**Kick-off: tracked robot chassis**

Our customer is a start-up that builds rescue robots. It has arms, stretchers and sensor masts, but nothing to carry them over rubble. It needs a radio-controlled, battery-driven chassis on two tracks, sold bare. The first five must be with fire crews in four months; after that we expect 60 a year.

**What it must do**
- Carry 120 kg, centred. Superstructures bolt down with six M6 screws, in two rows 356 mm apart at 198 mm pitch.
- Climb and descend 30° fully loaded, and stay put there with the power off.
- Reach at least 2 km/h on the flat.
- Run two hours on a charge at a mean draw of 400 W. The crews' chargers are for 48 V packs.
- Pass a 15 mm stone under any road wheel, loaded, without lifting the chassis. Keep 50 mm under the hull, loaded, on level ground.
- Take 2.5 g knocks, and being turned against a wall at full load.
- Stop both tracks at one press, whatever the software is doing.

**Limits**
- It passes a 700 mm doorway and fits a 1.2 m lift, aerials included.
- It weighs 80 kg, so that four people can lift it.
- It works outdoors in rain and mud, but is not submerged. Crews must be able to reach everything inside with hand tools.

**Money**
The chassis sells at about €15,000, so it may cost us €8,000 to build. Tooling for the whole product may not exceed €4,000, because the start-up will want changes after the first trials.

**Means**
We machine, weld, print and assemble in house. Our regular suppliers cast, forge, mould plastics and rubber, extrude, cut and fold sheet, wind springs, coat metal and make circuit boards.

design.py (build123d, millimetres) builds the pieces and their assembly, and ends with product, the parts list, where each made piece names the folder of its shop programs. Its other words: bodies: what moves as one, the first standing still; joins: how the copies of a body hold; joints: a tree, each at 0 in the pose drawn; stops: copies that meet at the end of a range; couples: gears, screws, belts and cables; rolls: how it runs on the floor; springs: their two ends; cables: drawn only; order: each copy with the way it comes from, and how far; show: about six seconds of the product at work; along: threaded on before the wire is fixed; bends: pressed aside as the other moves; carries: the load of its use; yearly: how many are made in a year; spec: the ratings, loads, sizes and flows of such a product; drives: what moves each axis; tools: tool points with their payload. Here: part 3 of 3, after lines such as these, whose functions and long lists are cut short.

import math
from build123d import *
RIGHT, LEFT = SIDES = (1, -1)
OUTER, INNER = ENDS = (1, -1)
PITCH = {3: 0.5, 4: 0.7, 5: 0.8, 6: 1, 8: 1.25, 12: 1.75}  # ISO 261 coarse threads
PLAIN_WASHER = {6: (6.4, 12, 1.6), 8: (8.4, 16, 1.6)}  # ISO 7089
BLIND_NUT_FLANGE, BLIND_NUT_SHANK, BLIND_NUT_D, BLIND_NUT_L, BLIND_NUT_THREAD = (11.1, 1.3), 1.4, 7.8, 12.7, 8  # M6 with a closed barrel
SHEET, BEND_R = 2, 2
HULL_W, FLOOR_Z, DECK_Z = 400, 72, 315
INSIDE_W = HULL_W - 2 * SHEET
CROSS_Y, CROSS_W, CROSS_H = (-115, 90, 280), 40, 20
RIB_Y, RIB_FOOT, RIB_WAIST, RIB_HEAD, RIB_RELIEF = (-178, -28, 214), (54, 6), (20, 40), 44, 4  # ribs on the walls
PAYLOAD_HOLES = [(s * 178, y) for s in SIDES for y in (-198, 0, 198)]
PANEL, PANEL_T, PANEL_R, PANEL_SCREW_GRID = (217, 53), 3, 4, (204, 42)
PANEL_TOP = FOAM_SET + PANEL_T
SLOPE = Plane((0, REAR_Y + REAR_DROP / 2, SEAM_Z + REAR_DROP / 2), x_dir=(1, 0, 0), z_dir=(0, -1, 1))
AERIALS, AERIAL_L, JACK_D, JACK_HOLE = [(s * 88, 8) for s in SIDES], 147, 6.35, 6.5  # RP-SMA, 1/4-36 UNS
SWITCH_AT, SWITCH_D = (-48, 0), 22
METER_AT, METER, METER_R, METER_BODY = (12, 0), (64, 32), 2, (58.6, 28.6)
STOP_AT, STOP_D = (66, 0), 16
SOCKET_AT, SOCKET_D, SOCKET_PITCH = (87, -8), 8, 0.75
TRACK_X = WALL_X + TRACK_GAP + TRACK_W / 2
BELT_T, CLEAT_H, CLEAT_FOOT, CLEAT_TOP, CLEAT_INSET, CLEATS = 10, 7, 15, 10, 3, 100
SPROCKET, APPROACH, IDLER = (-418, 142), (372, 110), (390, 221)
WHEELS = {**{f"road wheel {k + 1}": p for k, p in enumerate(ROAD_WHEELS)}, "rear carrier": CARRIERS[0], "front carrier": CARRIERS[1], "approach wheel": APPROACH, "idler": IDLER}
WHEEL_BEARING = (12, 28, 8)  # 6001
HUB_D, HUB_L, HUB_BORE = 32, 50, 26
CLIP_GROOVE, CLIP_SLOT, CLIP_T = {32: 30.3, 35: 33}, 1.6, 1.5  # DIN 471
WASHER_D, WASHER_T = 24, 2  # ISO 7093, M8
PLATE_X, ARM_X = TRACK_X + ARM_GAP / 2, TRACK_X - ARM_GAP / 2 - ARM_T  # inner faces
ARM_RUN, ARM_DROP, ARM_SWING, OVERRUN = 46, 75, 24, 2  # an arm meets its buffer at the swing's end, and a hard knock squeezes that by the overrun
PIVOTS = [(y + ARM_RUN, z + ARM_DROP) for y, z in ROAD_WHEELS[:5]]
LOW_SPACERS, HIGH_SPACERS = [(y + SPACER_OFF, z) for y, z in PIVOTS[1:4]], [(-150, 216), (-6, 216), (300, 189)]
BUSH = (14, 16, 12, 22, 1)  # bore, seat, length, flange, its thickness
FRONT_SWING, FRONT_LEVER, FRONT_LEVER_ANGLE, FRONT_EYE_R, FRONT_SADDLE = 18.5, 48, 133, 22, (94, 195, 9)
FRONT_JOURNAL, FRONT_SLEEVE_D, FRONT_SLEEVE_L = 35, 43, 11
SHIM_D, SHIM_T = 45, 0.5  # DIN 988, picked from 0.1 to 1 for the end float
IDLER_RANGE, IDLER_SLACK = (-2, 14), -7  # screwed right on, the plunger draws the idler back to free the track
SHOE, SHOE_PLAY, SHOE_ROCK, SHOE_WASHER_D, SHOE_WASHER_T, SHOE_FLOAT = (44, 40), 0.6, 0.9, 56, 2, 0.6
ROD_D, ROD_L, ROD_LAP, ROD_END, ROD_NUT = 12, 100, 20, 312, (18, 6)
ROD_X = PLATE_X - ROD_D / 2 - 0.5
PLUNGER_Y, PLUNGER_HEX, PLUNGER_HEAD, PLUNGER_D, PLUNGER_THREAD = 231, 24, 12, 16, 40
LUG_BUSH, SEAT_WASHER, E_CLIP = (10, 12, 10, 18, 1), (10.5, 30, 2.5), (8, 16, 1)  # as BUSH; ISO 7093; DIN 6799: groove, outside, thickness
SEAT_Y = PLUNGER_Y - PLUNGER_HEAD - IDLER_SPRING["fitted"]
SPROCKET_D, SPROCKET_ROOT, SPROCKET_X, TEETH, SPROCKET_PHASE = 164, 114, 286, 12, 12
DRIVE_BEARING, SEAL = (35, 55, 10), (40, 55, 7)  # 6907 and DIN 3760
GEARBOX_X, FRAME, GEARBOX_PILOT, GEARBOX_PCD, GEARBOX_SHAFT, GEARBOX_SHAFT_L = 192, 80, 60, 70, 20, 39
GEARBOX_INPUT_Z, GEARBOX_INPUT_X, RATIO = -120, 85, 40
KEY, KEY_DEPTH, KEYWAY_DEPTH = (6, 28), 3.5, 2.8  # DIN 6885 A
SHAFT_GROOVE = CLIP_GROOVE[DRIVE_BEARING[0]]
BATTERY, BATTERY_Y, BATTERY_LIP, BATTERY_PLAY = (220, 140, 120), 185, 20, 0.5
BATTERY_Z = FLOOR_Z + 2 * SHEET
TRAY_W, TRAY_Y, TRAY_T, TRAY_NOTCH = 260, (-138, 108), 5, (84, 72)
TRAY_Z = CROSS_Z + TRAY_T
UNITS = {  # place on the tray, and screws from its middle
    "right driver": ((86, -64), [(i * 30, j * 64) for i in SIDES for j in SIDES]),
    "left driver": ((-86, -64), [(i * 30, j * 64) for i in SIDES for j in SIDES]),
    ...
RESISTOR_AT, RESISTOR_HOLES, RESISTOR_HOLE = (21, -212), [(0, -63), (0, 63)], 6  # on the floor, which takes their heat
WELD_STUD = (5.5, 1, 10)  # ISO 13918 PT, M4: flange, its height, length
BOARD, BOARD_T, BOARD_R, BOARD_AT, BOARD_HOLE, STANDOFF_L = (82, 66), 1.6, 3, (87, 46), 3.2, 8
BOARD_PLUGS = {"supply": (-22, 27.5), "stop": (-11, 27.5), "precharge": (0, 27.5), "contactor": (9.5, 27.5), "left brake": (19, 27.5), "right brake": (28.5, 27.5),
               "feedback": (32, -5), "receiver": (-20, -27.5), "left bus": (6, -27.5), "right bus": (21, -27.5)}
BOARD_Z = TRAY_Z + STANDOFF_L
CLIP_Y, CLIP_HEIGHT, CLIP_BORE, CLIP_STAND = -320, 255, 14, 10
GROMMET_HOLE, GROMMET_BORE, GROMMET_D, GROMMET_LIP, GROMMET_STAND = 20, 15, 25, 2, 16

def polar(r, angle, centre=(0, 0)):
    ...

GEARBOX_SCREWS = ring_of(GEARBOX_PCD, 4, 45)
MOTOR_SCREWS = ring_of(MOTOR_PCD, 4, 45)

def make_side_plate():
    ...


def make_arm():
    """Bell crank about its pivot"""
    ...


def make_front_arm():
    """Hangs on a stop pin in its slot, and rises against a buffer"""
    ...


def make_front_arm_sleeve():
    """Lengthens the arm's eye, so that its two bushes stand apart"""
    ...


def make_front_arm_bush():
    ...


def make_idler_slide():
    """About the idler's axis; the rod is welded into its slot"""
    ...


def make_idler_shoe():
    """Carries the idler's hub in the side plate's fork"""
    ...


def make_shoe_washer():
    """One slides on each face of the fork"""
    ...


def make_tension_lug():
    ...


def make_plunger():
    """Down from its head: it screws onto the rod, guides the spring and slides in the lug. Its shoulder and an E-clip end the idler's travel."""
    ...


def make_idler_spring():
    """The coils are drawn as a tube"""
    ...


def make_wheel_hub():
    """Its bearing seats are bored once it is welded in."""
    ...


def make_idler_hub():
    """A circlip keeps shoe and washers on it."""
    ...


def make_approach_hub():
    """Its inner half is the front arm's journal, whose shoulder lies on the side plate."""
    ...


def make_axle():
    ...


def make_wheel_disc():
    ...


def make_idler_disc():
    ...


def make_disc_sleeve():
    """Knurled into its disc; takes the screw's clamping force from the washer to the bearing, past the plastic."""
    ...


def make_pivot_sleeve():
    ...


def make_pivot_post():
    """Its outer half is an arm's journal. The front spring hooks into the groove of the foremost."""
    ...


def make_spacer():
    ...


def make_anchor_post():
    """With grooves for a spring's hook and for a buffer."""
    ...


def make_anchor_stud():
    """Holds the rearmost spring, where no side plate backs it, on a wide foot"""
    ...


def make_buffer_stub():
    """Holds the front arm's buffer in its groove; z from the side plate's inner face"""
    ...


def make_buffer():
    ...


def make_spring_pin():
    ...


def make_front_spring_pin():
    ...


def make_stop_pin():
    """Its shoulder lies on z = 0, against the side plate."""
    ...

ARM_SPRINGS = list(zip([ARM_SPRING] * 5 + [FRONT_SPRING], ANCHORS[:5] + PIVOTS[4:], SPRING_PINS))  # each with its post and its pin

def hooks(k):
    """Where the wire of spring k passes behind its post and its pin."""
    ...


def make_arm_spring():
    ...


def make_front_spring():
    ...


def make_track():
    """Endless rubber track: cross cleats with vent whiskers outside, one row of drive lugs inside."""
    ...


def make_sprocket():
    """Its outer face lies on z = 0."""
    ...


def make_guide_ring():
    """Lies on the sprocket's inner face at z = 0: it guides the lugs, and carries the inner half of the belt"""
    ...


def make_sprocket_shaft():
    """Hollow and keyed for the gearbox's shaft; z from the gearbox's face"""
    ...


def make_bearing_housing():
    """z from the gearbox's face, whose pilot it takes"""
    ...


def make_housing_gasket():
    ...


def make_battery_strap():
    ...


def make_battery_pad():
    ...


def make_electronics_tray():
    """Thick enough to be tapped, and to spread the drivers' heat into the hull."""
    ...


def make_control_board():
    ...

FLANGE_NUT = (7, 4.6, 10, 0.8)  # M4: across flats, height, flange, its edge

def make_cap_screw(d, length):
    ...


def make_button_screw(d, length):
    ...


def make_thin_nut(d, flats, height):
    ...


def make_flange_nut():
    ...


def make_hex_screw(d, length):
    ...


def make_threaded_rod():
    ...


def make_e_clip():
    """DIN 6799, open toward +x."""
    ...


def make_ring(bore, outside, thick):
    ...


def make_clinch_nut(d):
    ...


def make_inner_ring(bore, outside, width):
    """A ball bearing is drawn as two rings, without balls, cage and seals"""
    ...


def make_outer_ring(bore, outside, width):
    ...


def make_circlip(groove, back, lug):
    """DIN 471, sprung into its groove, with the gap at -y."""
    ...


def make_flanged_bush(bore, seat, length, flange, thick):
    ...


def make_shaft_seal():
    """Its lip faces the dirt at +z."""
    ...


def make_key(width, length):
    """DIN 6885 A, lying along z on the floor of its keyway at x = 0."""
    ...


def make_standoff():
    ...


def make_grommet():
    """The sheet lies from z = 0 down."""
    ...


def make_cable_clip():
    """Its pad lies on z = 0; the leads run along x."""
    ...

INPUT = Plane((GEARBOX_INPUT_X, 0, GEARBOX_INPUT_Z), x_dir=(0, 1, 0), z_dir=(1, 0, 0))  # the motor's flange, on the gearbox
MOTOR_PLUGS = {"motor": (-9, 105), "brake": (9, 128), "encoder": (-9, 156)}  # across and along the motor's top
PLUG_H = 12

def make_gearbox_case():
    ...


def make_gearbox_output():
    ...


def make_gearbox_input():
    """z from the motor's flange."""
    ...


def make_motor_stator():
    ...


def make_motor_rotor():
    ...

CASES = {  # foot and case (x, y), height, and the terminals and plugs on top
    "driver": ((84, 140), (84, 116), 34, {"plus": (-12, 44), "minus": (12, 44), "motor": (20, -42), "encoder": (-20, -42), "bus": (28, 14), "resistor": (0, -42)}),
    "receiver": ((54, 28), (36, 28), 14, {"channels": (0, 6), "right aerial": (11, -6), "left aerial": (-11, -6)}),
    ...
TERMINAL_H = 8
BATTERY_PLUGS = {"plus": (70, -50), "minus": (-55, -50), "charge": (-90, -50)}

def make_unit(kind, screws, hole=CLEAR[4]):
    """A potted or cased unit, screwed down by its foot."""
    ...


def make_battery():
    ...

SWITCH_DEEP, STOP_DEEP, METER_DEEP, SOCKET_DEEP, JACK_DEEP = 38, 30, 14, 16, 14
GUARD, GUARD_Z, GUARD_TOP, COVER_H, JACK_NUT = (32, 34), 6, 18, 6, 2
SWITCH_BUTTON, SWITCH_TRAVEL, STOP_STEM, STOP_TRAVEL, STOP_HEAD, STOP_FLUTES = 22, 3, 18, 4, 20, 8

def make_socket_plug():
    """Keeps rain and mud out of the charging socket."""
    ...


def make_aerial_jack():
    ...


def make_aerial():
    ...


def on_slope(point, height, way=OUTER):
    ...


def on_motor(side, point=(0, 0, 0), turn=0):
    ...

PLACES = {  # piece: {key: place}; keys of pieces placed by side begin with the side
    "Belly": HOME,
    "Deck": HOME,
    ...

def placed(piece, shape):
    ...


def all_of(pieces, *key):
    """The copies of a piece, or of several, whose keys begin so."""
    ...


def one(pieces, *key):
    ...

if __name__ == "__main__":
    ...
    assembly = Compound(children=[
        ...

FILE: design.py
        *placed("Socket plug", make_socket_plug()),  # Socket plug
        *placed("Aerial jack", make_aerial_jack()),  # Aerial jack
        *placed("Jack nut", make_thin_nut(JACK_D, 8, JACK_NUT)),  # Jack nut
        *placed("Aerial", make_aerial()),  # Aerial
        *placed("Side plate", make_side_plate()),  # Side plate
        *placed("Spacer", make_spacer()),  # Spacer
        *placed("Anchor post", make_anchor_post()),  # Anchor post
        *placed("Anchor stud", make_anchor_stud()),  # Anchor stud
        *placed("Pivot post", make_pivot_post()),  # Pivot post
        *placed("Buffer", make_buffer()),  # Buffer
        *placed("Buffer stub", make_buffer_stub()),  # Buffer stub
        *placed("Stub screw with thread lock", make_cap_screw(8, 12)),  # Stub screw with thread lock
        *placed("Post washer", make_ring(*PLAIN_WASHER[8])),  # Post washer
        *placed("Post screw with thread lock", make_cap_screw(8, 16)),  # Post screw with thread lock
        *placed("Pivot screw with thread lock", make_cap_screw(6, 16)),  # Pivot screw with thread lock
        *placed("Arm", make_arm()),  # Arm
        *placed("Pivot sleeve", make_pivot_sleeve()),  # Pivot sleeve
        *placed("Pivot bush", make_flanged_bush(*BUSH)),  # Pivot bush
        *placed("Spring pin", make_spring_pin()),  # Spring pin
        *placed("Arm spring", make_arm_spring()),  # Arm spring
        *placed("Stop pin", make_stop_pin()),  # Stop pin
        *placed("Front arm", make_front_arm()),  # Front arm
        *placed("Front arm sleeve", make_front_arm_sleeve()),  # Front arm sleeve
        *placed("Front arm bush", make_front_arm_bush()),  # Front arm bush
        *placed("Front spring pin", make_front_spring_pin()),  # Front spring pin
        *placed("Front spring", make_front_spring()),  # Front spring
        *placed("Front arm shim", make_ring(FRONT_JOURNAL + 0.1, SHIM_D, SHIM_T)),  # Front arm shim
        *placed("Front arm circlip", make_circlip(CLIP_GROOVE[FRONT_JOURNAL], 3.9, 5.6)),  # Front arm circlip
        *placed("Idler slide", make_idler_slide()),  # Idler slide
        *placed("Idler shoe", make_idler_shoe()),  # Idler shoe
        *placed("Shoe washer", make_shoe_washer()),  # Shoe washer
        *placed("Idler circlip", make_circlip(CLIP_GROOVE[HUB_D], 3.6, 5.2)),  # Idler circlip
        *placed("Tension lug", make_tension_lug()),  # Tension lug
        *placed("Lug bush", make_flanged_bush(*LUG_BUSH)),  # Lug bush
        *placed("Spring seat", make_ring(*SEAT_WASHER)),  # Spring seat
        *placed("Idler spring", make_idler_spring()),  # Idler spring
        *placed("Plunger", make_plunger()),  # Plunger
        *placed("Plunger clip", make_e_clip()),  # Plunger clip
        *placed("Tension nut", make_thin_nut(ROD_D, *ROD_NUT)),  # Tension nut
        *placed("Tension rod", make_threaded_rod()),  # Tension rod
        *placed("Wheel hub", make_wheel_hub()),  # Wheel hub
        *placed("Approach hub", make_approach_hub()),  # Approach hub
        *placed("Idler hub", make_idler_hub()),  # Idler hub
        *placed("Wheel bearing outer ring", make_outer_ring(*WHEEL_BEARING)),  # Wheel bearing outer ring
        *placed("Wheel bearing inner ring", make_inner_ring(*WHEEL_BEARING)),  # Wheel bearing inner ring
        *placed("Axle", make_axle()),  # Axle
        *placed("Disc sleeve", make_disc_sleeve()),  # Disc sleeve
        *placed("Wheel disc", make_wheel_disc()),  # Wheel disc
        *placed("Idler disc", make_idler_disc()),  # Idler disc
        *placed("Wheel washer", make_ring(8.4, WASHER_D, WASHER_T)),  # Wheel washer
        *placed("Wheel screw with thread lock", make_cap_screw(8, 16)),  # Wheel screw with thread lock
        *placed("Axle screw with thread lock", make_hex_screw(8, 16)),  # Axle screw with thread lock
        *placed("Track", make_track()),  # Track
        *placed("Housing gasket", make_housing_gasket()),  # Housing gasket
        *placed("Bearing housing", make_bearing_housing()),  # Bearing housing
        *placed("Housing screw with thread lock", make_cap_screw(6, 20)),  # Housing screw with thread lock
        *placed("Housing nut", make_clinch_nut(6)),  # Housing nut
        *placed("Drive bearing outer ring", make_outer_ring(*DRIVE_BEARING)),  # Drive bearing outer ring
        *placed("Drive bearing inner ring", make_inner_ring(*DRIVE_BEARING)),  # Drive bearing inner ring
        *placed("Shaft seal", make_shaft_seal()),  # Shaft seal
        *placed("Shaft circlip", make_circlip(SHAFT_GROOVE, 3.9, 5.6)),  # Shaft circlip
        *placed("Sprocket shaft", make_sprocket_shaft()),  # Sprocket shaft
        *placed("Sprocket", make_sprocket()),  # Sprocket
        *placed("Sprocket washer", make_ring(*PLAIN_WASHER[6])),  # Sprocket washer
        *placed("Sprocket screw with thread lock", make_cap_screw(6, 20)),  # Sprocket screw with thread lock
        *placed("Guide ring", make_guide_ring()),  # Guide ring
        *placed("Ring screw with thread lock", make_button_screw(5, 12)),  # Ring screw with thread lock
        *placed("Gearbox case", make_gearbox_case()),  # Gearbox case
        *placed("Gearbox output", make_gearbox_output()),  # Gearbox output
        *placed("Gearbox input", make_gearbox_input()),  # Gearbox input
        *placed("Gearbox screw with thread lock", make_cap_screw(6, 70)),  # Gearbox screw with thread lock
        *placed("Shaft key", make_key(*KEY)),  # Shaft key
        *placed("Motor stator", make_motor_stator()),  # Motor stator
        *placed("Motor rotor", make_motor_rotor()),  # Motor rotor
        *placed("Motor screw with thread lock", make_cap_screw(6, 20)),  # Motor screw with thread lock
        *placed("Brake resistor", make_unit("brake resistor", RESISTOR_HOLES, RESISTOR_HOLE)),  # Brake resistor
        *placed("Resistor nut with thread lock", make_flange_nut()),  # Resistor nut with thread lock
        *placed("Battery", make_battery()),  # Battery
        *placed("Battery pad", make_battery_pad()),  # Battery pad
        *placed("Battery strap", make_battery_strap()),  # Battery strap
        *placed("Strap screw with thread lock", make_button_screw(5, 10)),  # Strap screw with thread lock

        *placed("Electronics tray", make_electronics_tray()),  # Electronics tray
        *placed("Tray screw with thread lock", make_button_screw(5, 12)),  # Tray screw with thread lock
        *placed("Servo driver", make_unit("driver", UNITS["right driver"][1])),  # Servo driver
        *placed("Receiver", make_unit("receiver", UNITS["receiver"][1])),  # Receiver
        *placed("Contactor", make_unit("contactor", UNITS["contactor"][1])),  # Contactor
        *placed("Fuse holder", make_unit("fuse holder", UNITS["fuse holder"][1])),  # Fuse holder
        *placed("Bus bar", make_unit("bus bar", UNITS["bus bar"][1])),  # Bus bar
        *placed("Converter", make_unit("converter", UNITS["converter"][1])),  # Converter
        *placed("Precharge module", make_unit("precharge module", UNITS["precharge module"][1])),  # Precharge module
        *placed("Charging diode", make_unit("charging diode", UNITS["charging diode"][1])),  # Charging diode
        *placed("Unit screw with nylon patch", make_button_screw(4, 8)),  # Unit screw with nylon patch
        *placed("Standoff", make_standoff()),  # Standoff
        *placed("Control board", make_control_board()),  # Control board
        *placed("Board screw with nylon patch", make_cap_screw(3, 6)),  # Board screw with nylon patch
        *placed("Cable clip", make_cable_clip()),  # Cable clip
        *placed("Grommet", make_grommet()),  # Grommet
    ])


# ---------------------------------------------------------------- product
STEEL, STRONG_STEEL, ALUMINIUM, TURNED, SHAFT_STEEL = "mild steel S235", "structural steel S355", "aluminium 6061-T6", "free-cutting steel 11SMnPb30", "steel C45"
STAINLESS_STEEL, ALUMINIUM_SHEET, ACETAL, URETHANE, SPRING_WIRE = "stainless steel 304", "aluminium 5052-H32", "acetal (POM)", "TPU", "spring steel"
RUBBER, FOAM, PAPER = "rubber EPDM", "foam", "card"  # the foam is soft closed-cell EPDM with an adhesive back, the card waterproof gasket paper
BLACK, ZINC, STAINLESS = "#232325 paint", "zinc steel", "stainless steel"


def thread(d, start, end, male=False, pitch=None):
    return {"male": male, "d": d, "pitch": pitch or PITCH[d], "from": list(start), "to": list(end)}


def made(name, material, finish, **more):
    return {name: {"folder": name.lower().replace(" ", "_"), "material": material, "finish": finish, **more}}


def bought(what, material, parts):
    """A bought unit: each of its parts with finish, grams and threads."""
    return {name: {"bought": what, "material": material, "finish": finish, "grams": grams, **({"threads": threads} if threads else {})} for name, (finish, grams, *threads) in parts.items()}


def standard(what, finish, *names):
    return {name: {"bought": what, "finish": finish} for name in names}


def on_input(x, y, z):
    return tuple(INPUT.from_local_coords((x, y, z)))


JACK_PITCH = 25.4 / 36
PIECES = {}
for entry in (
    *[made(name, STEEL, BLACK) for name in ("Belly", "Deck", "Cross member", "Battery tray", "Coaming side", "Coaming end", "Battery strap")],
    *[made(name, STRONG_STEEL, BLACK) for name in ("Side wall", "Wall doubler", "Wall rib", "Side plate", "Tension lug", "Arm", "Front arm", "Idler slide")],
    *[made(name, STRONG_STEEL, BLACK) for name in ("Spacer", "Anchor post", "Anchor stud", "Spring pin", "Front spring pin")],
    *[made(name, STEEL, BLACK) for name in ("Wheel hub", "Idler hub", "Pivot sleeve", "Front arm sleeve", "Stop pin")],
    *[made(name, STAINLESS_STEEL, BLACK) for name in ("Pivot post", "Approach hub")],  # their journals run bare, in mud
    *[made(name, TURNED, "#242426 zinc") for name in ("Plunger", "Buffer stub")],
    *[made(name, TURNED, ZINC) for name in ("Axle", "Disc sleeve")],
    *[made(name, ACETAL, "#303032 plastic") for name in ("Wheel disc", "Idler disc", "Front arm bush", "Idler shoe", "Shoe washer")],
    *[made(name, SPRING_WIRE, "#242426 zinc") for name in ("Arm spring", "Front spring", "Idler spring")],
    *[made(name, FOAM, "black foam") for name in ("Hatch gasket", "Panel gasket", "Battery pad")],
    made("Buffer", URETHANE, "black rubber"),
    made("Meter gasket", RUBBER, "black rubber"),
    made("Housing gasket", PAPER, "dark grey card"),
    made("Hatch", ALUMINIUM_SHEET, BLACK),
    made("Handle", ALUMINIUM, "aluminium"),
    made("Control plate", STAINLESS_STEEL, STAINLESS),
    *[made(name, ALUMINIUM, "#2a2a2c anodised") for name in ("Sprocket", "Guide ring", "Bearing housing")],
    made("Sprocket shaft", SHAFT_STEEL, "#242426 zinc"),
    made("Electronics tray", ALUMINIUM, "aluminium"),
    made("Control board", "FR4", "green"),
    bought("self-clinching blind nut M6, for sheet from 1.4", "steel", {"Payload nut": ("blackened steel", 3, thread(6, (0, 0, -BLIND_NUT_SHANK), (0, 0, BLIND_NUT_THREAD - BLIND_NUT_SHANK)))}),
    standard("CLINCH M6", ZINC, "Housing nut"),
    standard("CLINCH M5", ZINC, "Floor nut"),
    standard("CLINCH M4", ZINC, "Panel nut"),
    standard("ISO7380 M5x12", STAINLESS, "Hatch screw with nylon patch", "Handle screw with thread lock", "Tray screw with thread lock", "Ring screw with thread lock"),
    standard("ISO7380 M5x10", STAINLESS, "Strap screw with thread lock"),
    standard("ISO7380 M4x12", STAINLESS, "Panel screw with nylon patch"),
    standard("ISO7380 M4x8", STAINLESS, "Unit screw with nylon patch"),  # DIN 267-28 patch: liquid thread lock would crack the units' plastic cases
    standard("ISO4762 M8x16", "blackened steel", "Post screw with thread lock"),
    standard("ISO4762 M8x12", "blackened steel", "Stub screw with thread lock"),
    standard("ISO4762 M6x16", "blackened steel", "Pivot screw with thread lock"),
    standard("ISO4762 M8x16", STAINLESS, "Wheel screw with thread lock"),
    standard("ISO4017 M8x16", STAINLESS, "Axle screw with thread lock"),  # locked for good; a flat spanner on it holds the axle against the outer screw
    standard("ISO4762 M6x20", ZINC, "Sprocket screw with thread lock", "Motor screw with thread lock", "Housing screw with thread lock"),
    standard("ISO4762 M6x70", "blackened steel", "Gearbox screw with thread lock"),
    standard("ISO4762 M3x6", STAINLESS, "Board screw with nylon patch"),
    standard("ROD M12x100", STAINLESS, "Tension rod"),
    standard("ISO4035 M12", ZINC, "Tension nut"),
    standard("ISO7089 M8", "blackened steel", "Post washer"),
    standard("ISO7089 M6", ZINC, "Sprocket washer"),
    standard("DIN6799 8", STAINLESS, "Plunger clip"),
    standard("BEARING 6001", "steel", "Wheel bearing outer ring", "Wheel bearing inner ring"),  # 6001-2RS with C3 clearance, as both rings sit tight
    bought("deep groove ball bearing 6907-2RS C3, 35 x 55 x 10, 9.5 kN", "bearing steel 100Cr6", {"Drive bearing outer ring": ("steel", 48), "Drive bearing inner ring": ("steel", 27)}),
    bought("large washer ISO7093 M8, 24 x 2, stainless", "stainless steel 304", {"Wheel washer": (STAINLESS, 6.2)}),
    bought("large washer ISO7093 M10, 30 x 2.5, black zinc", "steel", {"Spring seat": ("#242426 zinc", 12.2)}),
    bought("shim ring DIN 988 35 x 45 x 0.5, stainless", "stainless steel 304", {"Front arm shim": (STAINLESS, 2.5)}),
    bought("weld stud M4 x 10, ISO 13918 PT, steel 4.8, copper plated", STEEL, {"Resistor stud": ("copper", 0.88, thread(4, (0, 0, 2), (0, 0, WELD_STUD[2]), male=True))}),
    bought("flange nut M4, smooth, class 8, zinc plated", "steel", {"Resistor nut with thread lock": (ZINC, 1.46, thread(4, (0, 0, 0), (0, 0, FLANGE_NUT[1])))}),
    bought("umbrella check valve, 20 across, for a 4 mm hole in 2 mm sheet", "rubber EPDM", {"Drain valve": ("black rubber", 0.5)}),
    bought("round spacer M5 x 2.5, bore 5.3, outside 8, stainless", "stainless steel 304", {"Hatch gasket stop": (STAINLESS, 0.56)}),
    bought("round spacer M4 x 2.5, bore 4.3, outside 7, stainless", "stainless steel 304", {"Panel gasket stop": (STAINLESS, 0.47)}),
    bought("bonded seal M5, 5.7 x 9 x 1, stainless and nitrile", "stainless steel 304", {"Hatch screw seal": (STAINLESS, 0.25)}),
    bought("bonded seal M4, 4.1 x 7 x 1, stainless and nitrile", "stainless steel 304", {"Panel screw seal": (STAINLESS, 0.16)}),
    bought("shaft circlip DIN 471 32 x 1.5, groove 30.3 x 1.6", "spring steel", {"Idler circlip": ("blackened spring steel", 3.5)}),
    bought("shaft circlip DIN 471 35 x 1.5, groove 33 x 1.6", "spring steel", dict.fromkeys(("Shaft circlip", "Front arm circlip"), ("blackened spring steel", 4))),
    bought("flanged plain bush 14 x 16 x 12, flange 22, plastic", "filled pa6 with solid lubricant", {"Pivot bush": ("dark grey plastic", 1.08)}),
    bought("flanged plain bush 10 x 12 x 10, flange 18, plastic", "filled pa6 with solid lubricant", {"Lug bush": ("dark grey plastic", 0.71)}),
    bought("rotary shaft seal 40 x 55 x 7, type A, nbr", "rubber", {"Shaft seal": ("black rubber", 17)}),
    bought("round-ended shaft key 6 x 6 x 28 to DIN 6885", "steel C45", {"Shaft key": ("bright steel", 7.6)}),
    bought("endless rubber track 87 wide, aramid cords, central drive lugs", "rubber NR", {"Track": ("#262628 rubber", 3200)}),
    bought("right-angle planetary gearbox, 80 frame, 40:1, 110 N m", "steel", {  # without end; gearboxes of this size bear 176 in peaks and 220 in an emergency stop
        "Gearbox case": ("dark grey paint", 3100, *[thread(6, (x, y, 0), (x, y, -14)) for x, y in GEARBOX_SCREWS], *[thread(6, on_input(x, y, 0), on_input(x, y, -14)) for x, y in MOTOR_SCREWS]),
        "Gearbox output": ("steel", 1000), "Gearbox input": ("steel", 200)}),
    bought("brushless servo motor, 80 frame, 48 V 750 W 3000 rpm, 2.4 N m, with built-in spring-applied brake 3.2 N m 24 V 12 W, Hall sensors and 1000-line encoder", "steel", {
        "Motor stator": ("black paint", 2600), "Motor rotor": ("steel", 800)}),
    bought("aluminium-clad brake resistor 10 ohm 100 W, 140 x 40", "aluminium", {"Brake resistor": ("aluminium", 200)}),
    bought("lithium-ion battery pack 48 V 20 Ah with BMS, cell protection and thermistor", "PVC", {"Battery": ("blue plastic", 5800)}),
    bought("brushless servo driver 24 to 60 V, 25 A, 50 A peak, RS-485, with enable input and brake chopper", "aluminium", {"Servo driver": ("#2a2a2c anodised", 420)}),
    bought("2.4 GHz diversity radio receiver 5 V, with failsafe", "ABS", {"Receiver": ("black plastic", 20)}),
    bought("sealed DC contactor 100 A, coil 24 V 4 W, with auxiliary contact", "PA6", {"Contactor": ("grey plastic", 190)}),
    bought("fuse holder with 60 A 58 V MIDI fuse and 5 A auxiliary fuse", "PA6", {"Fuse holder": ("black plastic", 60)}),
    bought("insulated bus bar 100 A, three studs", "PA6", {"Bus bar": ("black plastic", 55)}),
    bought("DC-DC converter 48 V to 24 V, 3 A", "aluminium", {"Converter": ("aluminium", 180)}),
    bought("precharge module 60 V: relay with 24 V coil and 47 ohm 25 W resistor", "aluminium", {"Precharge module": ("aluminium", 50)}),
    bought("potted blocking diode 100 V 10 A for a charging lead", "aluminium", {"Charging diode": ("aluminium", 30)}),
    bought("hexagon standoff M3 x 8, male-female, brass", "brass", {"Standoff": ("brass", 1.8, thread(3, (0, 0, 0), (0, 0, -TRAY_T), male=True), thread(3, (0, 0, STANDOFF_L), (0, 0, 2)))}),
    bought("rubber grommet for a 20 mm hole, 20 x 15, 2 mm panel", "rubber", {"Grommet": ("black rubber", 1.99)}),
    bought("self-adhesive cable clip 14 mm, nylon", "PA6", {"Cable clip": ("black plastic", 1.5)}),
    bought("latching push button main switch 22 mm with flip guard, IP65, 60 V 5 A", "PC", {
        "Main switch body": ("#2c2a2c plastic", 22, thread(SWITCH_D, (0, 0, 0), (0, 0, -14), True, 1)), "Main switch button": ("#a01838 plastic", 4),
        "Main switch cover": ("clear", 3), "Main switch collar": ("chrome", 1), "Main switch nut": (ZINC, 4, thread(SWITCH_D, (0, 0, 0), (0, 0, 4), pitch=1))}),
    bought("emergency stop button 16 mm, 20 mm head, twist release, NC, IP65, 24 V 3 A", "stainless steel 304", {
        "Emergency stop body": (STAINLESS, 20, thread(STOP_D, (0, 0, 0), (0, 0, -12), True, 1)), "Emergency stop button": ("#c8282d paint", 8),
        "Emergency stop nut": (ZINC, 3, thread(STOP_D, (0, 0, 0), (0, 0, 3), pitch=1))}),
    bought("flat rubber washer 22 x 30 x 1", "rubber EPDM", {"Main switch seal": ("black rubber", 0.4)}),
    bought("flat rubber washer 16 x 22 x 1", "rubber EPDM", {"Emergency stop seal": ("black rubber", 0.2)}),
    bought("rubber dust plug for a 5.5 x 2.5 DC socket", "rubber EPDM", {"Socket plug": ("black rubber", 0.2)}),
    bought("backlit LCD battery charge meter 8 to 63 V, with sealed front and clamp frame", "ABS", {"Charge meter": ("#2a2a2e plastic", 16), "Meter display": ("#46e628 plastic", 3), "Meter clamp": ("black plastic", 2)}),
    bought("DC charging socket 5.5 x 2.5, M8 x 0.75, 60 V 5 A", "PA6", {"Charging socket": ("black plastic", 3, thread(SOCKET_D, (0, 0, 0), (0, 0, -PANEL_T), True, SOCKET_PITCH))}),
    bought("RP-SMA bulkhead jack", "brass", {"Aerial jack": ("brass", 3, thread(JACK_D, (0, 0, -PANEL_T), (0, 0, 8), True, JACK_PITCH))}),
    bought("RP-SMA nut 1/4-36", "brass", {"Jack nut": ("nickel", 0.5, thread(JACK_D, (0, 0, 0), (0, 0, JACK_NUT), pitch=JACK_PITCH))}),
    bought("2.4 GHz rod antenna, RP-SMA", "TPE", {"Aerial": ("#1c1c1c plastic", 18, thread(JACK_D, (0, 0, 0), (0, 0, 7), pitch=JACK_PITCH))}),
):
    PIECES.update(entry)
for name in ("Idler circlip", "Front arm circlip", "Shaft circlip", "Plunger clip", "Grommet", "Drain valve"):
    PIECES[name]["flexible"] = True  # sprung open, or squeezed, on the way in

HAND = {RIGHT: "right", LEFT: "left"}
HUBS, DISCS = ("Wheel hub", "Approach hub", "Idler hub"), ("Wheel disc", "Idler disc")
POSTS, WHEEL_SCREWS = ("Pivot post", "Anchor post", "Anchor stud", "Spacer"), ("Wheel screw with thread lock", "Axle screw with thread lock")
WHEEL_RINGS = ("Wheel bearing outer ring", "Wheel bearing inner ring")
DRIVE_RINGS = ("Drive bearing outer ring", "Drive bearing inner ring")
FORWARD = [-1, 0, 0]  # turning about it rolls a wheel forward, and lifts an arm
BODIES, JOINS, JOINTS, STOPS, COUPLES, SPRINGS, DRIVES, BENDS = {"frame": ["Belly-1"]}, [], [], [], [], [], [], []


def join(how, first, *others):
    JOINS.extend([other, first, how] for other in others)


def joint(name, on, copies, point, axis=FORWARD, kind="hinge", **more):
    BODIES[name] = copies
    JOINTS.append({"name": name, "type": kind, "on": on, "moves": name, "at": list(point), "axis": axis, **more})


def hub_parts(side, wheel):
    return all_of((*HUBS, WHEEL_RINGS[0]), side, wheel)


# MIG throughout, with 309L wire where stainless meets mild steel: unbroken round the hull, the coaming and each post, stitched inside.
# A side plate, screwed to the posts, is the jig in which they are welded. Hubs, sleeves and pins are welded from the side that nothing runs on, and bored afterwards.
# Each weldment is powder coated before anything is pressed or screwed into it, save the clinch nuts. Seats, journals and threads are masked,
# and so are the posts' ends and both faces of the side plate round them: these are clamped metal to metal, on wet zinc primer.
# Housings, gearboxes, sprockets, aerial jacks and charging socket are bedded in sealant, which also fills their holes
# Torques: M8 in the posts 18 N m, in the wheels 10; M6 in the pivot posts and the clinch nuts 9, elsewhere in the drives (class 10.9) 13; the tension nut 30.
join("weld", "Belly-1", "Deck-1", "Battery tray-1", *all_of(("Side wall", "Cross member", "Resistor stud")))
join("weld", "Deck-1", *all_of(("Side wall", "Coaming side", "Coaming end")))
join("press", "Deck-1", *all_of(("Payload nut", "Panel nut")))  # clinched: the sheet flows into an undercut in the shank, here and in the doublers and cross members
join("glue", "Battery strap-1", "Battery pad-1")
join("glue", "Deck-1", "Panel gasket-1")
for bar in all_of("Coaming side"):
    join("weld", bar, *all_of("Coaming end"))
join("glue", "Hatch gasket-1", *all_of(("Coaming side", "Coaming end")))
join("clamp", "Charge meter-1", "Meter clamp-1")  # the frame ratchets along the meter's body, and its springs draw the bezel onto the gasket
join("press", "Charging socket-1", "Socket plug-1")
for name, travel in (("Main switch", SWITCH_TRAVEL), ("Emergency stop", STOP_TRAVEL)):  # both buttons latch inside; the stop button lets go by a twist, which is no joint here
    joint(name.lower(), "frame", [f"{name} button-1"], PLACES[f"{name} button"][()].position, list(-SLOPE.z_dir), "slide", range=[0, travel], holds_by=[f"{name} button-1", f"{name} body-1"])
joint("switch guard", "frame", ["Main switch cover-1"], on_slope((SWITCH_AT[0], SWITCH_AT[1] + GUARD[1] / 2), PANEL_TOP + GUARD_TOP).position, range=[0, 100], holds_by="hand")
for k in range(len(CROSS_Y)):
    join("press", one("Cross member", k), *all_of("Floor nut", k))

for s in SIDES:
    hand, plate, track = HAND[s], one("Side plate", s), one("Track", s)
    join("weld", one("Side wall", s), one("Wall doubler", s), *all_of("Cross member"))
    for piece in (one("Side wall", s), "Belly-1", "Deck-1"):
        join("weld", piece, *all_of("Wall rib", s))
    join("glue", one("Side wall", s), one("Cable clip", s))
    join("weld", one("Side wall", s), *all_of(POSTS, s))
    join("weld", one("Wall doubler", s), *all_of(POSTS[:3], s), *all_of("Spacer", s)[:len(LOW_SPACERS)])
    join("press", one("Wall doubler", s), *all_of("Housing nut", s))
    join("weld", plate, *all_of(("Tension lug", "Stop pin"), s), *[one(HUBS, s, w) for w in ("rear carrier", "front carrier", "approach wheel")])
    join("press", one("Tension lug", s), one("Lug bush", s))

    sprocket, motor = f"{hand} sprocket", f"{hand} motor"
    turning = ("Sprocket", "Sprocket shaft", "Sprocket washer", "Sprocket screw with thread lock", "Guide ring", "Ring screw with thread lock", "Shaft circlip", "Gearbox output", DRIVE_RINGS[1])
    joint(sprocket, "frame", all_of(turning, s) + all_of("Shaft key", s, "gearbox"), (s * TRACK_X, *SPROCKET))
    joint(motor, "frame", all_of(("Motor rotor", "Gearbox input"), s) + all_of("Shaft key", s, "motor"), on_motor(s).position, [0, 1, 0])
    COUPLES.append({"follows": motor, "drive": sprocket, "ratio": s * RATIO, "between": all_of(("Gearbox input", "Gearbox output"), s), "unit": True})
    DRIVES.append({"joint": sprocket, "by": all_of(("Motor stator", "Motor rotor"), s), "rated": 85, "peak": 170, "speed": 450, "brake": True})  # a loaded climb asks 52; the brake holds 128
    join("glue", one("Sprocket shaft", s), one("Gearbox output", s))  # medium retaining compound, good for 260 N m, keeps the reversals off the key
    join("press", one("Bearing housing", s), *all_of((DRIVE_RINGS[0], "Shaft seal"), s))
    join("press", one("Sprocket shaft", s), *all_of(DRIVE_RINGS[1], s))

    carrier = dict.fromkeys(WHEELS, "frame")
    for k, (pivot, wheel) in enumerate(zip(PIVOTS + [APPROACH], WHEELS)):
        name = carrier[wheel] = f"{hand} arm {k + 1}"
        if k < 5:
            arm, sleeve, pin, spring = all_of(("Arm", "Pivot sleeve", "Spring pin", "Arm spring"), s, k)
            bushes, swing = all_of("Pivot bush", s, k), ARM_SWING
            join("press", sleeve, *bushes)
        else:
            arm, sleeve, pin, spring = all_of(("Front arm", "Front arm sleeve", "Front spring pin", "Front spring"), s)
            bushes, swing = all_of("Front arm bush", s), FRONT_SWING
            join("press", arm, one("Front arm bush", s, OUTER))
            join("press", sleeve, one("Front arm bush", s, INNER))
        join("weld", arm, one(HUBS, s, wheel), sleeve, pin)
        joint(name, "frame", [arm, sleeve, pin, *bushes, *hub_parts(s, wheel)], (s * ARM_X, *pivot), range=[0, swing])
        STOPS += [{"joint": name, "at": angle, "between": [arm, one(stop, s, k)]} for angle, stop in ((0, "Stop pin"), (swing, "Buffer"))]
        ends = [[s * ARM_SPRINGS[k][0]["x"], *hook] for hook in hooks(k)]
        SPRINGS.append({"copy": spring, "from": ["frame", ends[0]], "to": [name, ends[1]]})

    slide = carrier["idler"] = f"{hand} idler slide"
    plunger, nut, degrees_per_mm = f"{hand} plunger", f"{hand} tension nut", 360 / PITCH[ROD_D]
    turns_of_plunger, on_axis = [travel * degrees_per_mm for travel in IDLER_RANGE], (s * ROD_X, PLUNGER_Y, IDLER[1])
    join("weld", one("Idler slide", s), one("Tension rod", s), one(HUBS, s, "idler"))
    joint(slide, "frame", all_of(("Idler slide", "Tension rod", "Shoe washer", "Idler circlip"), s) + hub_parts(s, "idler"), (s * TRACK_X, *IDLER), [0, 1, 0], "slide",
          range=list(IDLER_RANGE), holds_by="load")  # the track's tension balances the spring
    joint(f"{hand} idler shoe", slide, all_of("Idler shoe", s), (s * PLATE_X, *IDLER), range=[-SHOE_ROCK, SHOE_ROCK])  # it rocks on the hub until it lies flat on a jaw
    joint(nut, slide, all_of("Tension nut", s), on_axis, [0, 1, 0], "screw", pitch=PITCH[ROD_D], range=[0, (ROD_END - ROD_LAP - PLUNGER_Y - ROD_NUT[1]) * degrees_per_mm])
    joint(plunger, slide, all_of(("Plunger", "Plunger clip"), s), on_axis, [0, 1, 0], "screw", pitch=PITCH[ROD_D], range=turns_of_plunger, after={nut: turns_of_plunger[1]},
          holds_by=all_of(("Tension nut", "Plunger"), s))
    STOPS += [{"joint": slide, "at": travel, "between": all_of(meeting, s)} for travel, meeting in zip(IDLER_RANGE, (("Plunger", "Spring seat"), ("Plunger clip", "Lug bush")))]
    SPRINGS.append({"copy": one("Idler spring", s), "from": ["frame", [s * ROD_X, SEAT_Y, IDLER[1]]], "to": [plunger, [s * ROD_X, PLUNGER_Y - PLUNGER_HEAD, IDLER[1]]]})
    BENDS += [[track, disc] for disc in all_of("Idler disc", s)]  # the track's loop follows the idler, and its cords don't stretch

    for wheel, point in WHEELS.items():
        name = f"{hand} {wheel}"
        joint(name, carrier[wheel], all_of(("Axle", WHEEL_RINGS[1], "Disc sleeve", *DISCS, "Wheel washer", *WHEEL_SCREWS), s, wheel), (s * TRACK_X, *point))
        COUPLES.append({"follows": name, "drive": sprocket, "between": [one(DISCS, s, wheel), one("Sprocket", s)], "belt": track})
        join("press", one(HUBS, s, wheel), *all_of(WHEEL_RINGS[0], s, wheel))
        join("press", one("Axle", s, wheel), *all_of(WHEEL_RINGS[1], s, wheel))
        for e in ENDS:
            join("press", one(DISCS, s, wheel, e), one("Disc sleeve", s, wheel, e))


# Order of assembly. The arms' springs hang on their posts until the side plate is on, and are then drawn over the pins with a puller.
# A track goes on slack, with the idler drawn back
ABOVE, BELOW, AHEAD, BEHIND = (0, 0, 1), (0, 0, -1), (0, 1, 0), (0, -1, 0)
OFF_SLOPE, UNDER_SLOPE = tuple(SLOPE.z_dir), tuple(-SLOPE.z_dir)


def put(copies, way=None, travel=100):
    return {"put": [copies] if isinstance(copies, str) else copies, **({"from": list(way), "travel": travel} if way else {})}


def bench(name, steps, way=None, travel=100, **how):
    """Built aside as a group, then put in."""
    return [{"group": name, "steps": steps}, {**put("@" + name, way, travel), **how}]


def bearing_steps(s, wheels):
    out, back = (s, 0, 0), (-s, 0, 0)
    steps = []
    for wheel in wheels:
        steps += [put(all_of(WHEEL_RINGS, s, wheel, INNER), back, 40), put(one("Axle", s, wheel), out), put(all_of(WHEEL_RINGS, s, wheel, OUTER), out, 40)]
    return steps


def disc_steps(s, end, wheels):
    way, steps = (s * end, 0, 0), []
    for wheel in wheels:
        steps += bench(f"{HAND[s]} {wheel} {'outer' if end == OUTER else 'inner'} disc", [put(one(DISCS, s, wheel, end)), put(one("Disc sleeve", s, wheel, end), (-s * end, 0, 0), 40)], way)
    return steps + [put([one(pieces, s, wheel, end) for wheel in wheels], way) for pieces in ("Wheel washer", WHEEL_SCREWS)]


def side_plate_steps(s):
    """The plate with all that it carries by itself: carriers, front arm, idler and tensioner."""
    out, back, hand, wheels = (s, 0, 0), (-s, 0, 0), HAND[s], list(WHEELS)[5:]
    steps = [put(one("Side plate", s)), put([one(HUBS, s, w) for w in wheels[1:4]], back), put(one("Tension lug", s), ABOVE), put(all_of("Stop pin", s), back),
             put(one("Lug bush", s), BEHIND, 20), *bearing_steps(s, wheels[1:4])]
    steps += bench(f"{hand} front buffer", [put(one("Buffer stub", s)), put(one("Buffer", s, 5), back, 20)], back) + [put(one("Stub screw with thread lock", s), out)]
    arm = [put(one("Front arm", s)), put([one(HUBS, s, wheels[0]), *all_of(("Front arm sleeve", "Front spring pin"), s)], back),
           put(one("Front arm bush", s, OUTER), out), put(one("Front arm bush", s, INNER), back), *bearing_steps(s, wheels[:1])]
    steps += bench(f"{hand} swing arm 6", arm, back, 120) + [put(one(piece, s), back) for piece in ("Front arm shim", "Front arm circlip")]
    plunger = [put(one("Plunger", s)), put(one("Idler spring", s), BEHIND), put(one("Spring seat", s), BEHIND)]
    steps += bench(f"{hand} sprung plunger", plunger, path=[[0, 35, 0], [0, 0, 100]]) + [put(one("Plunger clip", s), ABOVE, 40), put(one("Tension nut", s), ABOVE)]
    slide = [put(one("Idler slide", s)), put(one(HUBS, s, "idler"), out), put(one("Tension rod", s), BEHIND), *bearing_steps(s, ["idler"]),
             *[put(copy, out) for copy in (one("Shoe washer", s, INNER), one("Idler shoe", s), one("Shoe washer", s, OUTER), one("Idler circlip", s))]]
    return steps + bench(f"{hand} slide", slide, AHEAD, 230) + disc_steps(s, INNER, wheels)


def running_gear(s):
    """Springs, buffers and arms go onto the hull's posts; the side plate closes over them."""
    out, back, hand = (s, 0, 0), (-s, 0, 0), HAND[s]
    steps = [put(all_of(("Arm spring", "Front spring"), s), out), put(all_of("Buffer", s)[:5], out)]
    for k, wheel in enumerate(list(WHEELS)[:5]):
        arm = [put(one("Arm", s, k)), put([one(HUBS, s, wheel), *all_of(("Spring pin", "Pivot sleeve"), s, k)], back), put(one("Pivot bush", s, k, OUTER), out), put(one("Pivot bush", s, k, INNER), back)]
        steps += bench(f"{hand} swing arm {k + 1}", arm + bearing_steps(s, [wheel]) + disc_steps(s, INNER, [wheel]), out, 120)
    steps += bench(f"{hand} side plate", side_plate_steps(s), out, 120)
    return steps + [put(all_of("Post washer", s), out), put(all_of(("Post screw with thread lock", "Pivot screw with thread lock"), s), out)]


def track_drive(s):
    out, back, hand = (s, 0, 0), (-s, 0, 0), HAND[s]
    housing = [put(one("Bearing housing", s)), put(all_of(DRIVE_RINGS, s, 1), out), put(one("Shaft seal", s), out), put(one("Sprocket shaft", s), out),
               put(all_of(DRIVE_RINGS, s, 0), back), put(one("Shaft circlip", s), back), put(one("Housing gasket", s), back)]
    motor = [put(all_of(("Motor stator", "Motor rotor"), s)), put(one("Shaft key", s, "motor"), (-1, 0, 0))]
    drive = [put(all_of(("Gearbox case", "Gearbox output", "Gearbox input"), s)), put(one("Shaft key", s, "gearbox"), (0, *polar(1, SPROCKET_PHASE))),
             *bench(f"{hand} keyed motor", motor, AHEAD), put(all_of("Motor screw with thread lock", s), AHEAD, 220)]
    lowered = [[-s * 55, 0, 0], [0, 200, 0], [0, 0, 100], [-s * 55, 0, 0], [0, 0, 200]]
    return [*bench(f"{hand} shaft unit", housing, out), put(all_of("Housing screw with thread lock", s), out),
            *bench(f"{hand} drive", drive, path=lowered), put(all_of("Gearbox screw with thread lock", s), out)]


def track_steps(s):
    """The sprocket goes on with the track, whose lugs it holds."""
    out, back = (s, 0, 0), (-s, 0, 0)
    track = [put(one("Track", s)), put(one("Sprocket", s), out), put(one("Guide ring", s), back), put(all_of("Ring screw with thread lock", s), back)]
    return [*bench(f"{HAND[s]} track", track, out, 120), put(all_of("Sprocket washer", s), out), put(all_of("Sprocket screw with thread lock", s), out), *disc_steps(s, OUTER, WHEELS)]


ORDER = [put("Belly-1"), put(["Battery tray-1", *all_of("Resistor stud")], ABOVE, 250)]
for k in range(len(CROSS_Y)):
    ORDER += bench(f"cross member {k + 1}", [put(one("Cross member", k)), put(all_of("Floor nut", k), BELOW)], ABOVE, 250)
for s in SIDES:
    doubler = bench(f"{HAND[s]} doubler", [put(one("Wall doubler", s)), put(all_of("Housing nut", s), (-s, 0, 0))], (-s, 0, 0))
    ORDER += bench(f"{HAND[s]} wall", [put(one("Side wall", s)), *doubler, put(all_of("Wall rib", s), (-s, 0, 0)), put(all_of(POSTS, s), (s, 0, 0))], (s, 0, 0))
ORDER += bench("deck", [put("Deck-1"), put(all_of("Coaming side"), ABOVE), put(all_of("Coaming end"), ABOVE), put(all_of("Payload nut"), BELOW), put(all_of("Panel nut"), UNDER_SLOPE, 30)], ABOVE)
ORDER += [put(all_of("Drain valve"), BELOW, 30), *[put(all_of(piece), ABOVE, 260) for piece in ("Brake resistor", "Resistor nut with thread lock")]]
for s in SIDES:
    ORDER += running_gear(s)
    ORDER += [{"put": all_of("Cable clip", s), "path": [[-s * 100, 0, 0], [0, 200, 0], [0, 0, 260]]}, {"put": all_of("Grommet", s), "path": [[0, 20, 0], [-s * 100, 0, 0], [0, 0, 150]]}]
for s in SIDES:
    ORDER += track_drive(s) + track_steps(s)
ORDER += bench("electronics", [
    put("Electronics tray-1"), put(all_of(("Servo driver", "Receiver", "Contactor", "Fuse holder", "Bus bar", "Converter", "Precharge module", "Charging diode", "Standoff")), ABOVE),
    put(all_of("Unit screw with nylon patch"), ABOVE), put("Control board-1", ABOVE), put(all_of("Board screw with nylon patch"), ABOVE)], ABOVE, 260)
ORDER += [put(all_of("Tray screw with thread lock"), ABOVE, 260), put("Panel gasket-1", OFF_SLOPE), put(all_of("Panel gasket stop"), OFF_SLOPE)]
ORDER += bench("control panel", [
    put("Control plate-1"), put(all_of(("Main switch seal", "Emergency stop seal", "Meter gasket")), OFF_SLOPE),
    put(all_of(("Main switch body", "Main switch collar", "Main switch button", "Main switch cover")), OFF_SLOPE), put(all_of(("Emergency stop body", "Emergency stop button")), OFF_SLOPE),
    put(all_of(("Charge meter", "Meter display")), OFF_SLOPE), put(all_of(("Main switch nut", "Emergency stop nut", "Meter clamp", "Charging socket", "Aerial jack")), UNDER_SLOPE), put(all_of(("Jack nut", "Socket plug")), OFF_SLOPE)], OFF_SLOPE)
ORDER += [put(all_of("Panel screw seal"), OFF_SLOPE), put(all_of(("Panel screw with nylon patch", "Aerial")), OFF_SLOPE), put("Battery-1", ABOVE, 260)]
ORDER += bench("padded strap", [put("Battery strap-1"), put("Battery pad-1", BELOW, 150)], path=[[0, 0, 115], [0, -20, 0], [0, 0, 150]])
ORDER += [put(all_of("Strap screw with thread lock"), ABOVE, 260), put("Hatch gasket-1", ABOVE), put(all_of("Hatch gasket stop"), ABOVE)]
ORDER += bench("hatch", [put("Hatch-1"), put(all_of("Handle"), ABOVE), put(all_of("Hatch screw seal", "handle"), BELOW), put(all_of("Handle screw with thread lock"), BELOW)], ABOVE)
ORDER += [put(all_of("Hatch screw seal", "hatch"), ABOVE), put(all_of("Hatch screw with nylon patch"), ABOVE)]


# Wiring: on the control board, leads with different pins have different plugs.
# Every lead ends in a keyed plug or a ring terminal, drawn as a block on its unit
def lead(d, colour, *route):
    """A lead along straight runs, with bends of four diameters' radius."""
    route = [Vector(point) for point in route]
    ways = [(b - a).normalized() for a, b in zip(route, route[1:])]
    through = [(route[0], ways[0])]
    for corner, before, after in zip(route[1:], ways, ways[1:]):
        back = 4 * d * math.tan(math.radians(before.get_angle(after)) / 2)
        through += [(corner - before * back, before), (corner + after * back, after)]
    through.append((route[-1], ways[-1]))
    return {"d": d, "finish": f"{colour} rubber", "through": [["frame", list(point), list(way)] for point, way in through]}


def raised(point, z):
    return point[0], point[1], z


def hop(d, colour, start, end, z):
    """Up from one terminal, across at this height and down to the other."""
    return lead(d, colour, start, raised(start, z), raised(end, z), end)


def terminal(unit, name, aside=0):
    (x, y), (foot, case, height, terminals) = UNITS[unit][0], CASES["driver" if "driver" in unit else unit]
    return x + terminals[name][0] + aside, y + terminals[name][1], TRAY_Z + height + TERMINAL_H


def on_battery(name):
    return BATTERY_PLUGS[name][0], BATTERY_Y + BATTERY_PLUGS[name][1], BATTERY_Z + BATTERY[2] + TERMINAL_H


def on_resistor(side):
    foot, case, height, terminals = CASES["brake resistor"]
    return side * RESISTOR_AT[0], RESISTOR_AT[1] + terminals["lead"][1], FLOOR_Z + SHEET + height + TERMINAL_H


def on_board(name):
    return BOARD_AT[0] + BOARD_PLUGS[name][0], BOARD_AT[1] + BOARD_PLUGS[name][1], BOARD_Z + BOARD_T


def behind(point, deep, aside=0, run=30):
    """The back of a unit on the control plate, and a straight run from it."""
    return [tuple(on_slope((point[0] + aside, point[1]), PANEL_TOP - deep - more).position) for more in (0, run)]


def from_panel(d, colour, start, side, in_clip, end):
    """From the control plate through the clip and the grommet on one wall, and down to a terminal."""
    z = CLIP_HEIGHT + in_clip[1]
    held = [(side * (INSIDE_W / 2 - stand) + in_clip[0], y + run, z) for stand, y in ((CLIP_STAND, CLIP_Y), (GROMMET_STAND, RIB_Y[0])) for run in (-30, 30)]
    return lead(d, colour, *start, *held, raised(end, z), end)


CABLES = [
    hop(6.5, "red", on_battery("plus"), terminal("fuse holder", "in"), 232),
    hop(6.5, "black", on_battery("minus"), terminal("bus bar", "battery"), 232),
    hop(6.5, "red", terminal("fuse holder", "out"), terminal("contactor", "in"), 186),
    hop(2, "black", terminal("converter", "minus"), terminal("bus bar", "left", -3), 148),
    hop(3.5, "grey", terminal("converter", "out"), on_board("supply"), 154),
    hop(3, "grey", terminal("contactor", "coil"), on_board("contactor"), 173),
    hop(3, "grey", terminal("contactor", "auxiliary"), on_board("feedback"), 197),
    hop(2, "orange", terminal("converter", "plus", 3), terminal("precharge module", "in"), 178),
    hop(2, "red", terminal("precharge module", "out"), terminal("contactor", "out"), 204),
    hop(3, "grey", terminal("precharge module", "coil"), on_board("precharge"), 146),
    hop(4, "black", terminal("charging diode", "out"), on_battery("charge"), 224),
    hop(3, "grey", terminal("receiver", "channels"), on_board("receiver"), 212),
    from_panel(2, "red", behind(SWITCH_AT, SWITCH_DEEP, -5, 14), LEFT, (0, 5), terminal("fuse holder", "auxiliary")),
    from_panel(2, "orange", behind(SWITCH_AT, SWITCH_DEEP), LEFT, (-4, 2.5), terminal("converter", "plus")),
    from_panel(1.6, "black", behind(METER_AT, METER_DEEP, -10), LEFT, (4, 1), terminal("bus bar", "battery", 4.5)),
    from_panel(4, "black", behind(SOCKET_AT, SOCKET_DEEP, run=55), LEFT, (-1, -4), terminal("charging diode", "in")),
    lead(1.6, "orange", *behind(SWITCH_AT, SWITCH_DEEP, 5, 12), *behind(METER_AT, METER_DEEP, -20, 36)[::-1]),
    from_panel(3, "grey", behind(STOP_AT, STOP_DEEP), RIGHT, (-1.5, 4), on_board("stop")),
    from_panel(2.6, "brown", behind(AERIALS[0], JACK_DEEP), RIGHT, (0, -4), terminal("receiver", "right aerial")),
    from_panel(2.6, "brown", behind(AERIALS[1], JACK_DEEP, run=95), RIGHT, (3.5, 0), terminal("receiver", "left aerial")),
]
for s in SIDES:
    hand, driver = HAND[s], f"{HAND[s]} driver"
    plugs = {name: tuple(on_motor(s, (x, FRAME / 2 + PLUG_H, z)).position) for name, (x, z) in MOTOR_PLUGS.items()}
    CABLES += [
        hop(5, "red", terminal("contactor", "out", 3.6 * s), terminal(driver, "plus"), 184),
        hop(5, "black", terminal("bus bar", hand, 2), terminal(driver, "minus"), 164),
        hop(9, "orange", terminal(driver, "motor"), plugs["motor"], 234),
        hop(6, "grey", terminal(driver, "encoder"), plugs["encoder"], 222),
        hop(3, "grey", terminal(driver, "bus"), on_board(f"{hand} bus"), 175 - 18 * s),
        hop(3, "black", plugs["brake"], on_board(f"{hand} brake"), 214 - 8 * s),
        hop(4, "white", terminal(driver, "resistor"), on_resistor(s), 168),
    ]

CORD_R = (SPROCKET_D + BELT_T) / 2


def drive(right, left, seconds, lifted=()):
    arms = {f"{HAND[s]} arm {k + 1}": (ARM_SWING if k < 5 else FRONT_SWING) * 0.8 * (k in lifted) for s in SIDES for k in range(6)}
    return {"move": {"right sprocket": 360 * right, "left sprocket": 360 * left, "roll": math.pi * CORD_R * (right + left), **arms}, "seconds": seconds, "steady": True}


SHOW = [drive(0.4 * n, 0.4 * n, 0.5, lifted) for n, lifted in enumerate(((), (5, 4), (3, 2), (1, 0), ()), start=1)] + [drive(3, 1, 1.2), drive(2, 2, 1.2), drive(0, 0, 1.8)]

product = {
    "name": "Tracked robot chassis",
    "yearly": 60,
    "pieces": PIECES,
    "bodies": BODIES,
    "joins": JOINS,
    "joints": JOINTS,
    "stops": STOPS,
    "couples": COUPLES,
    "springs": SPRINGS,
    "bends": BENDS,
    "drives": DRIVES,
    "rolls": {"along": [0, 1, 0], "wheels": []},
    # 48 V, 60 A fuse: battery, fuse, contactor, both drivers (10 and 6 mm2), back over the bus bar. Each driver feeds its motor (20 A rated, 40 A peak) and reads its encoder.
    #   Above 56 V its chopper switches in a 10 ohm resistor: the two take up to 630 W, where a loaded descent with a full battery returns 450.
    # 48 V, 5 A fuse: battery, main switch, converter, charge meter and precharge module, which charges the drivers through 47 ohms (1.2 A, half a second) before the contactor closes.
    #   The charging socket goes through a diode, which leaves its pin dead, to the pack's own fused charging port.
    # 24 V, 3 A: converter, control board. Through the stop button the board feeds the precharge relay, the contactor's coil (0.2 A), both motors' brakes (0.5 A each)
    #   and the drivers' enable inputs. So the button or a flat battery disables the drivers, cuts their power and lets the brakes close.
    #   The contactor's auxiliary contact tells the board of a weld. Steering, the start-up sequence and the stop on a lost radio signal
    #   are left to the controller's firmware, which is no part of this design
    # 5 V, 0.2 A: the board's regulator, its controller and the receiver with its two aerials. RS-485 from the board commands each driver.
    "cables": CABLES,
    "order": ORDER,
    "show": SHOW,
    "tools": [{"on": "Deck-1", "at": [x, 20, DECK_Z], "payload_kg": 60} for x, y in PAYLOAD_HOLES if y == 0],
    "carries": [{"on": all_of("Payload nut"), "newtons": 1200}],
    "spec": {"grams": 80000, "size": [None, 595, None], "volts": 48, "watts": 400, "run_hours": 2, "use": "vehicle, outdoor"},
}
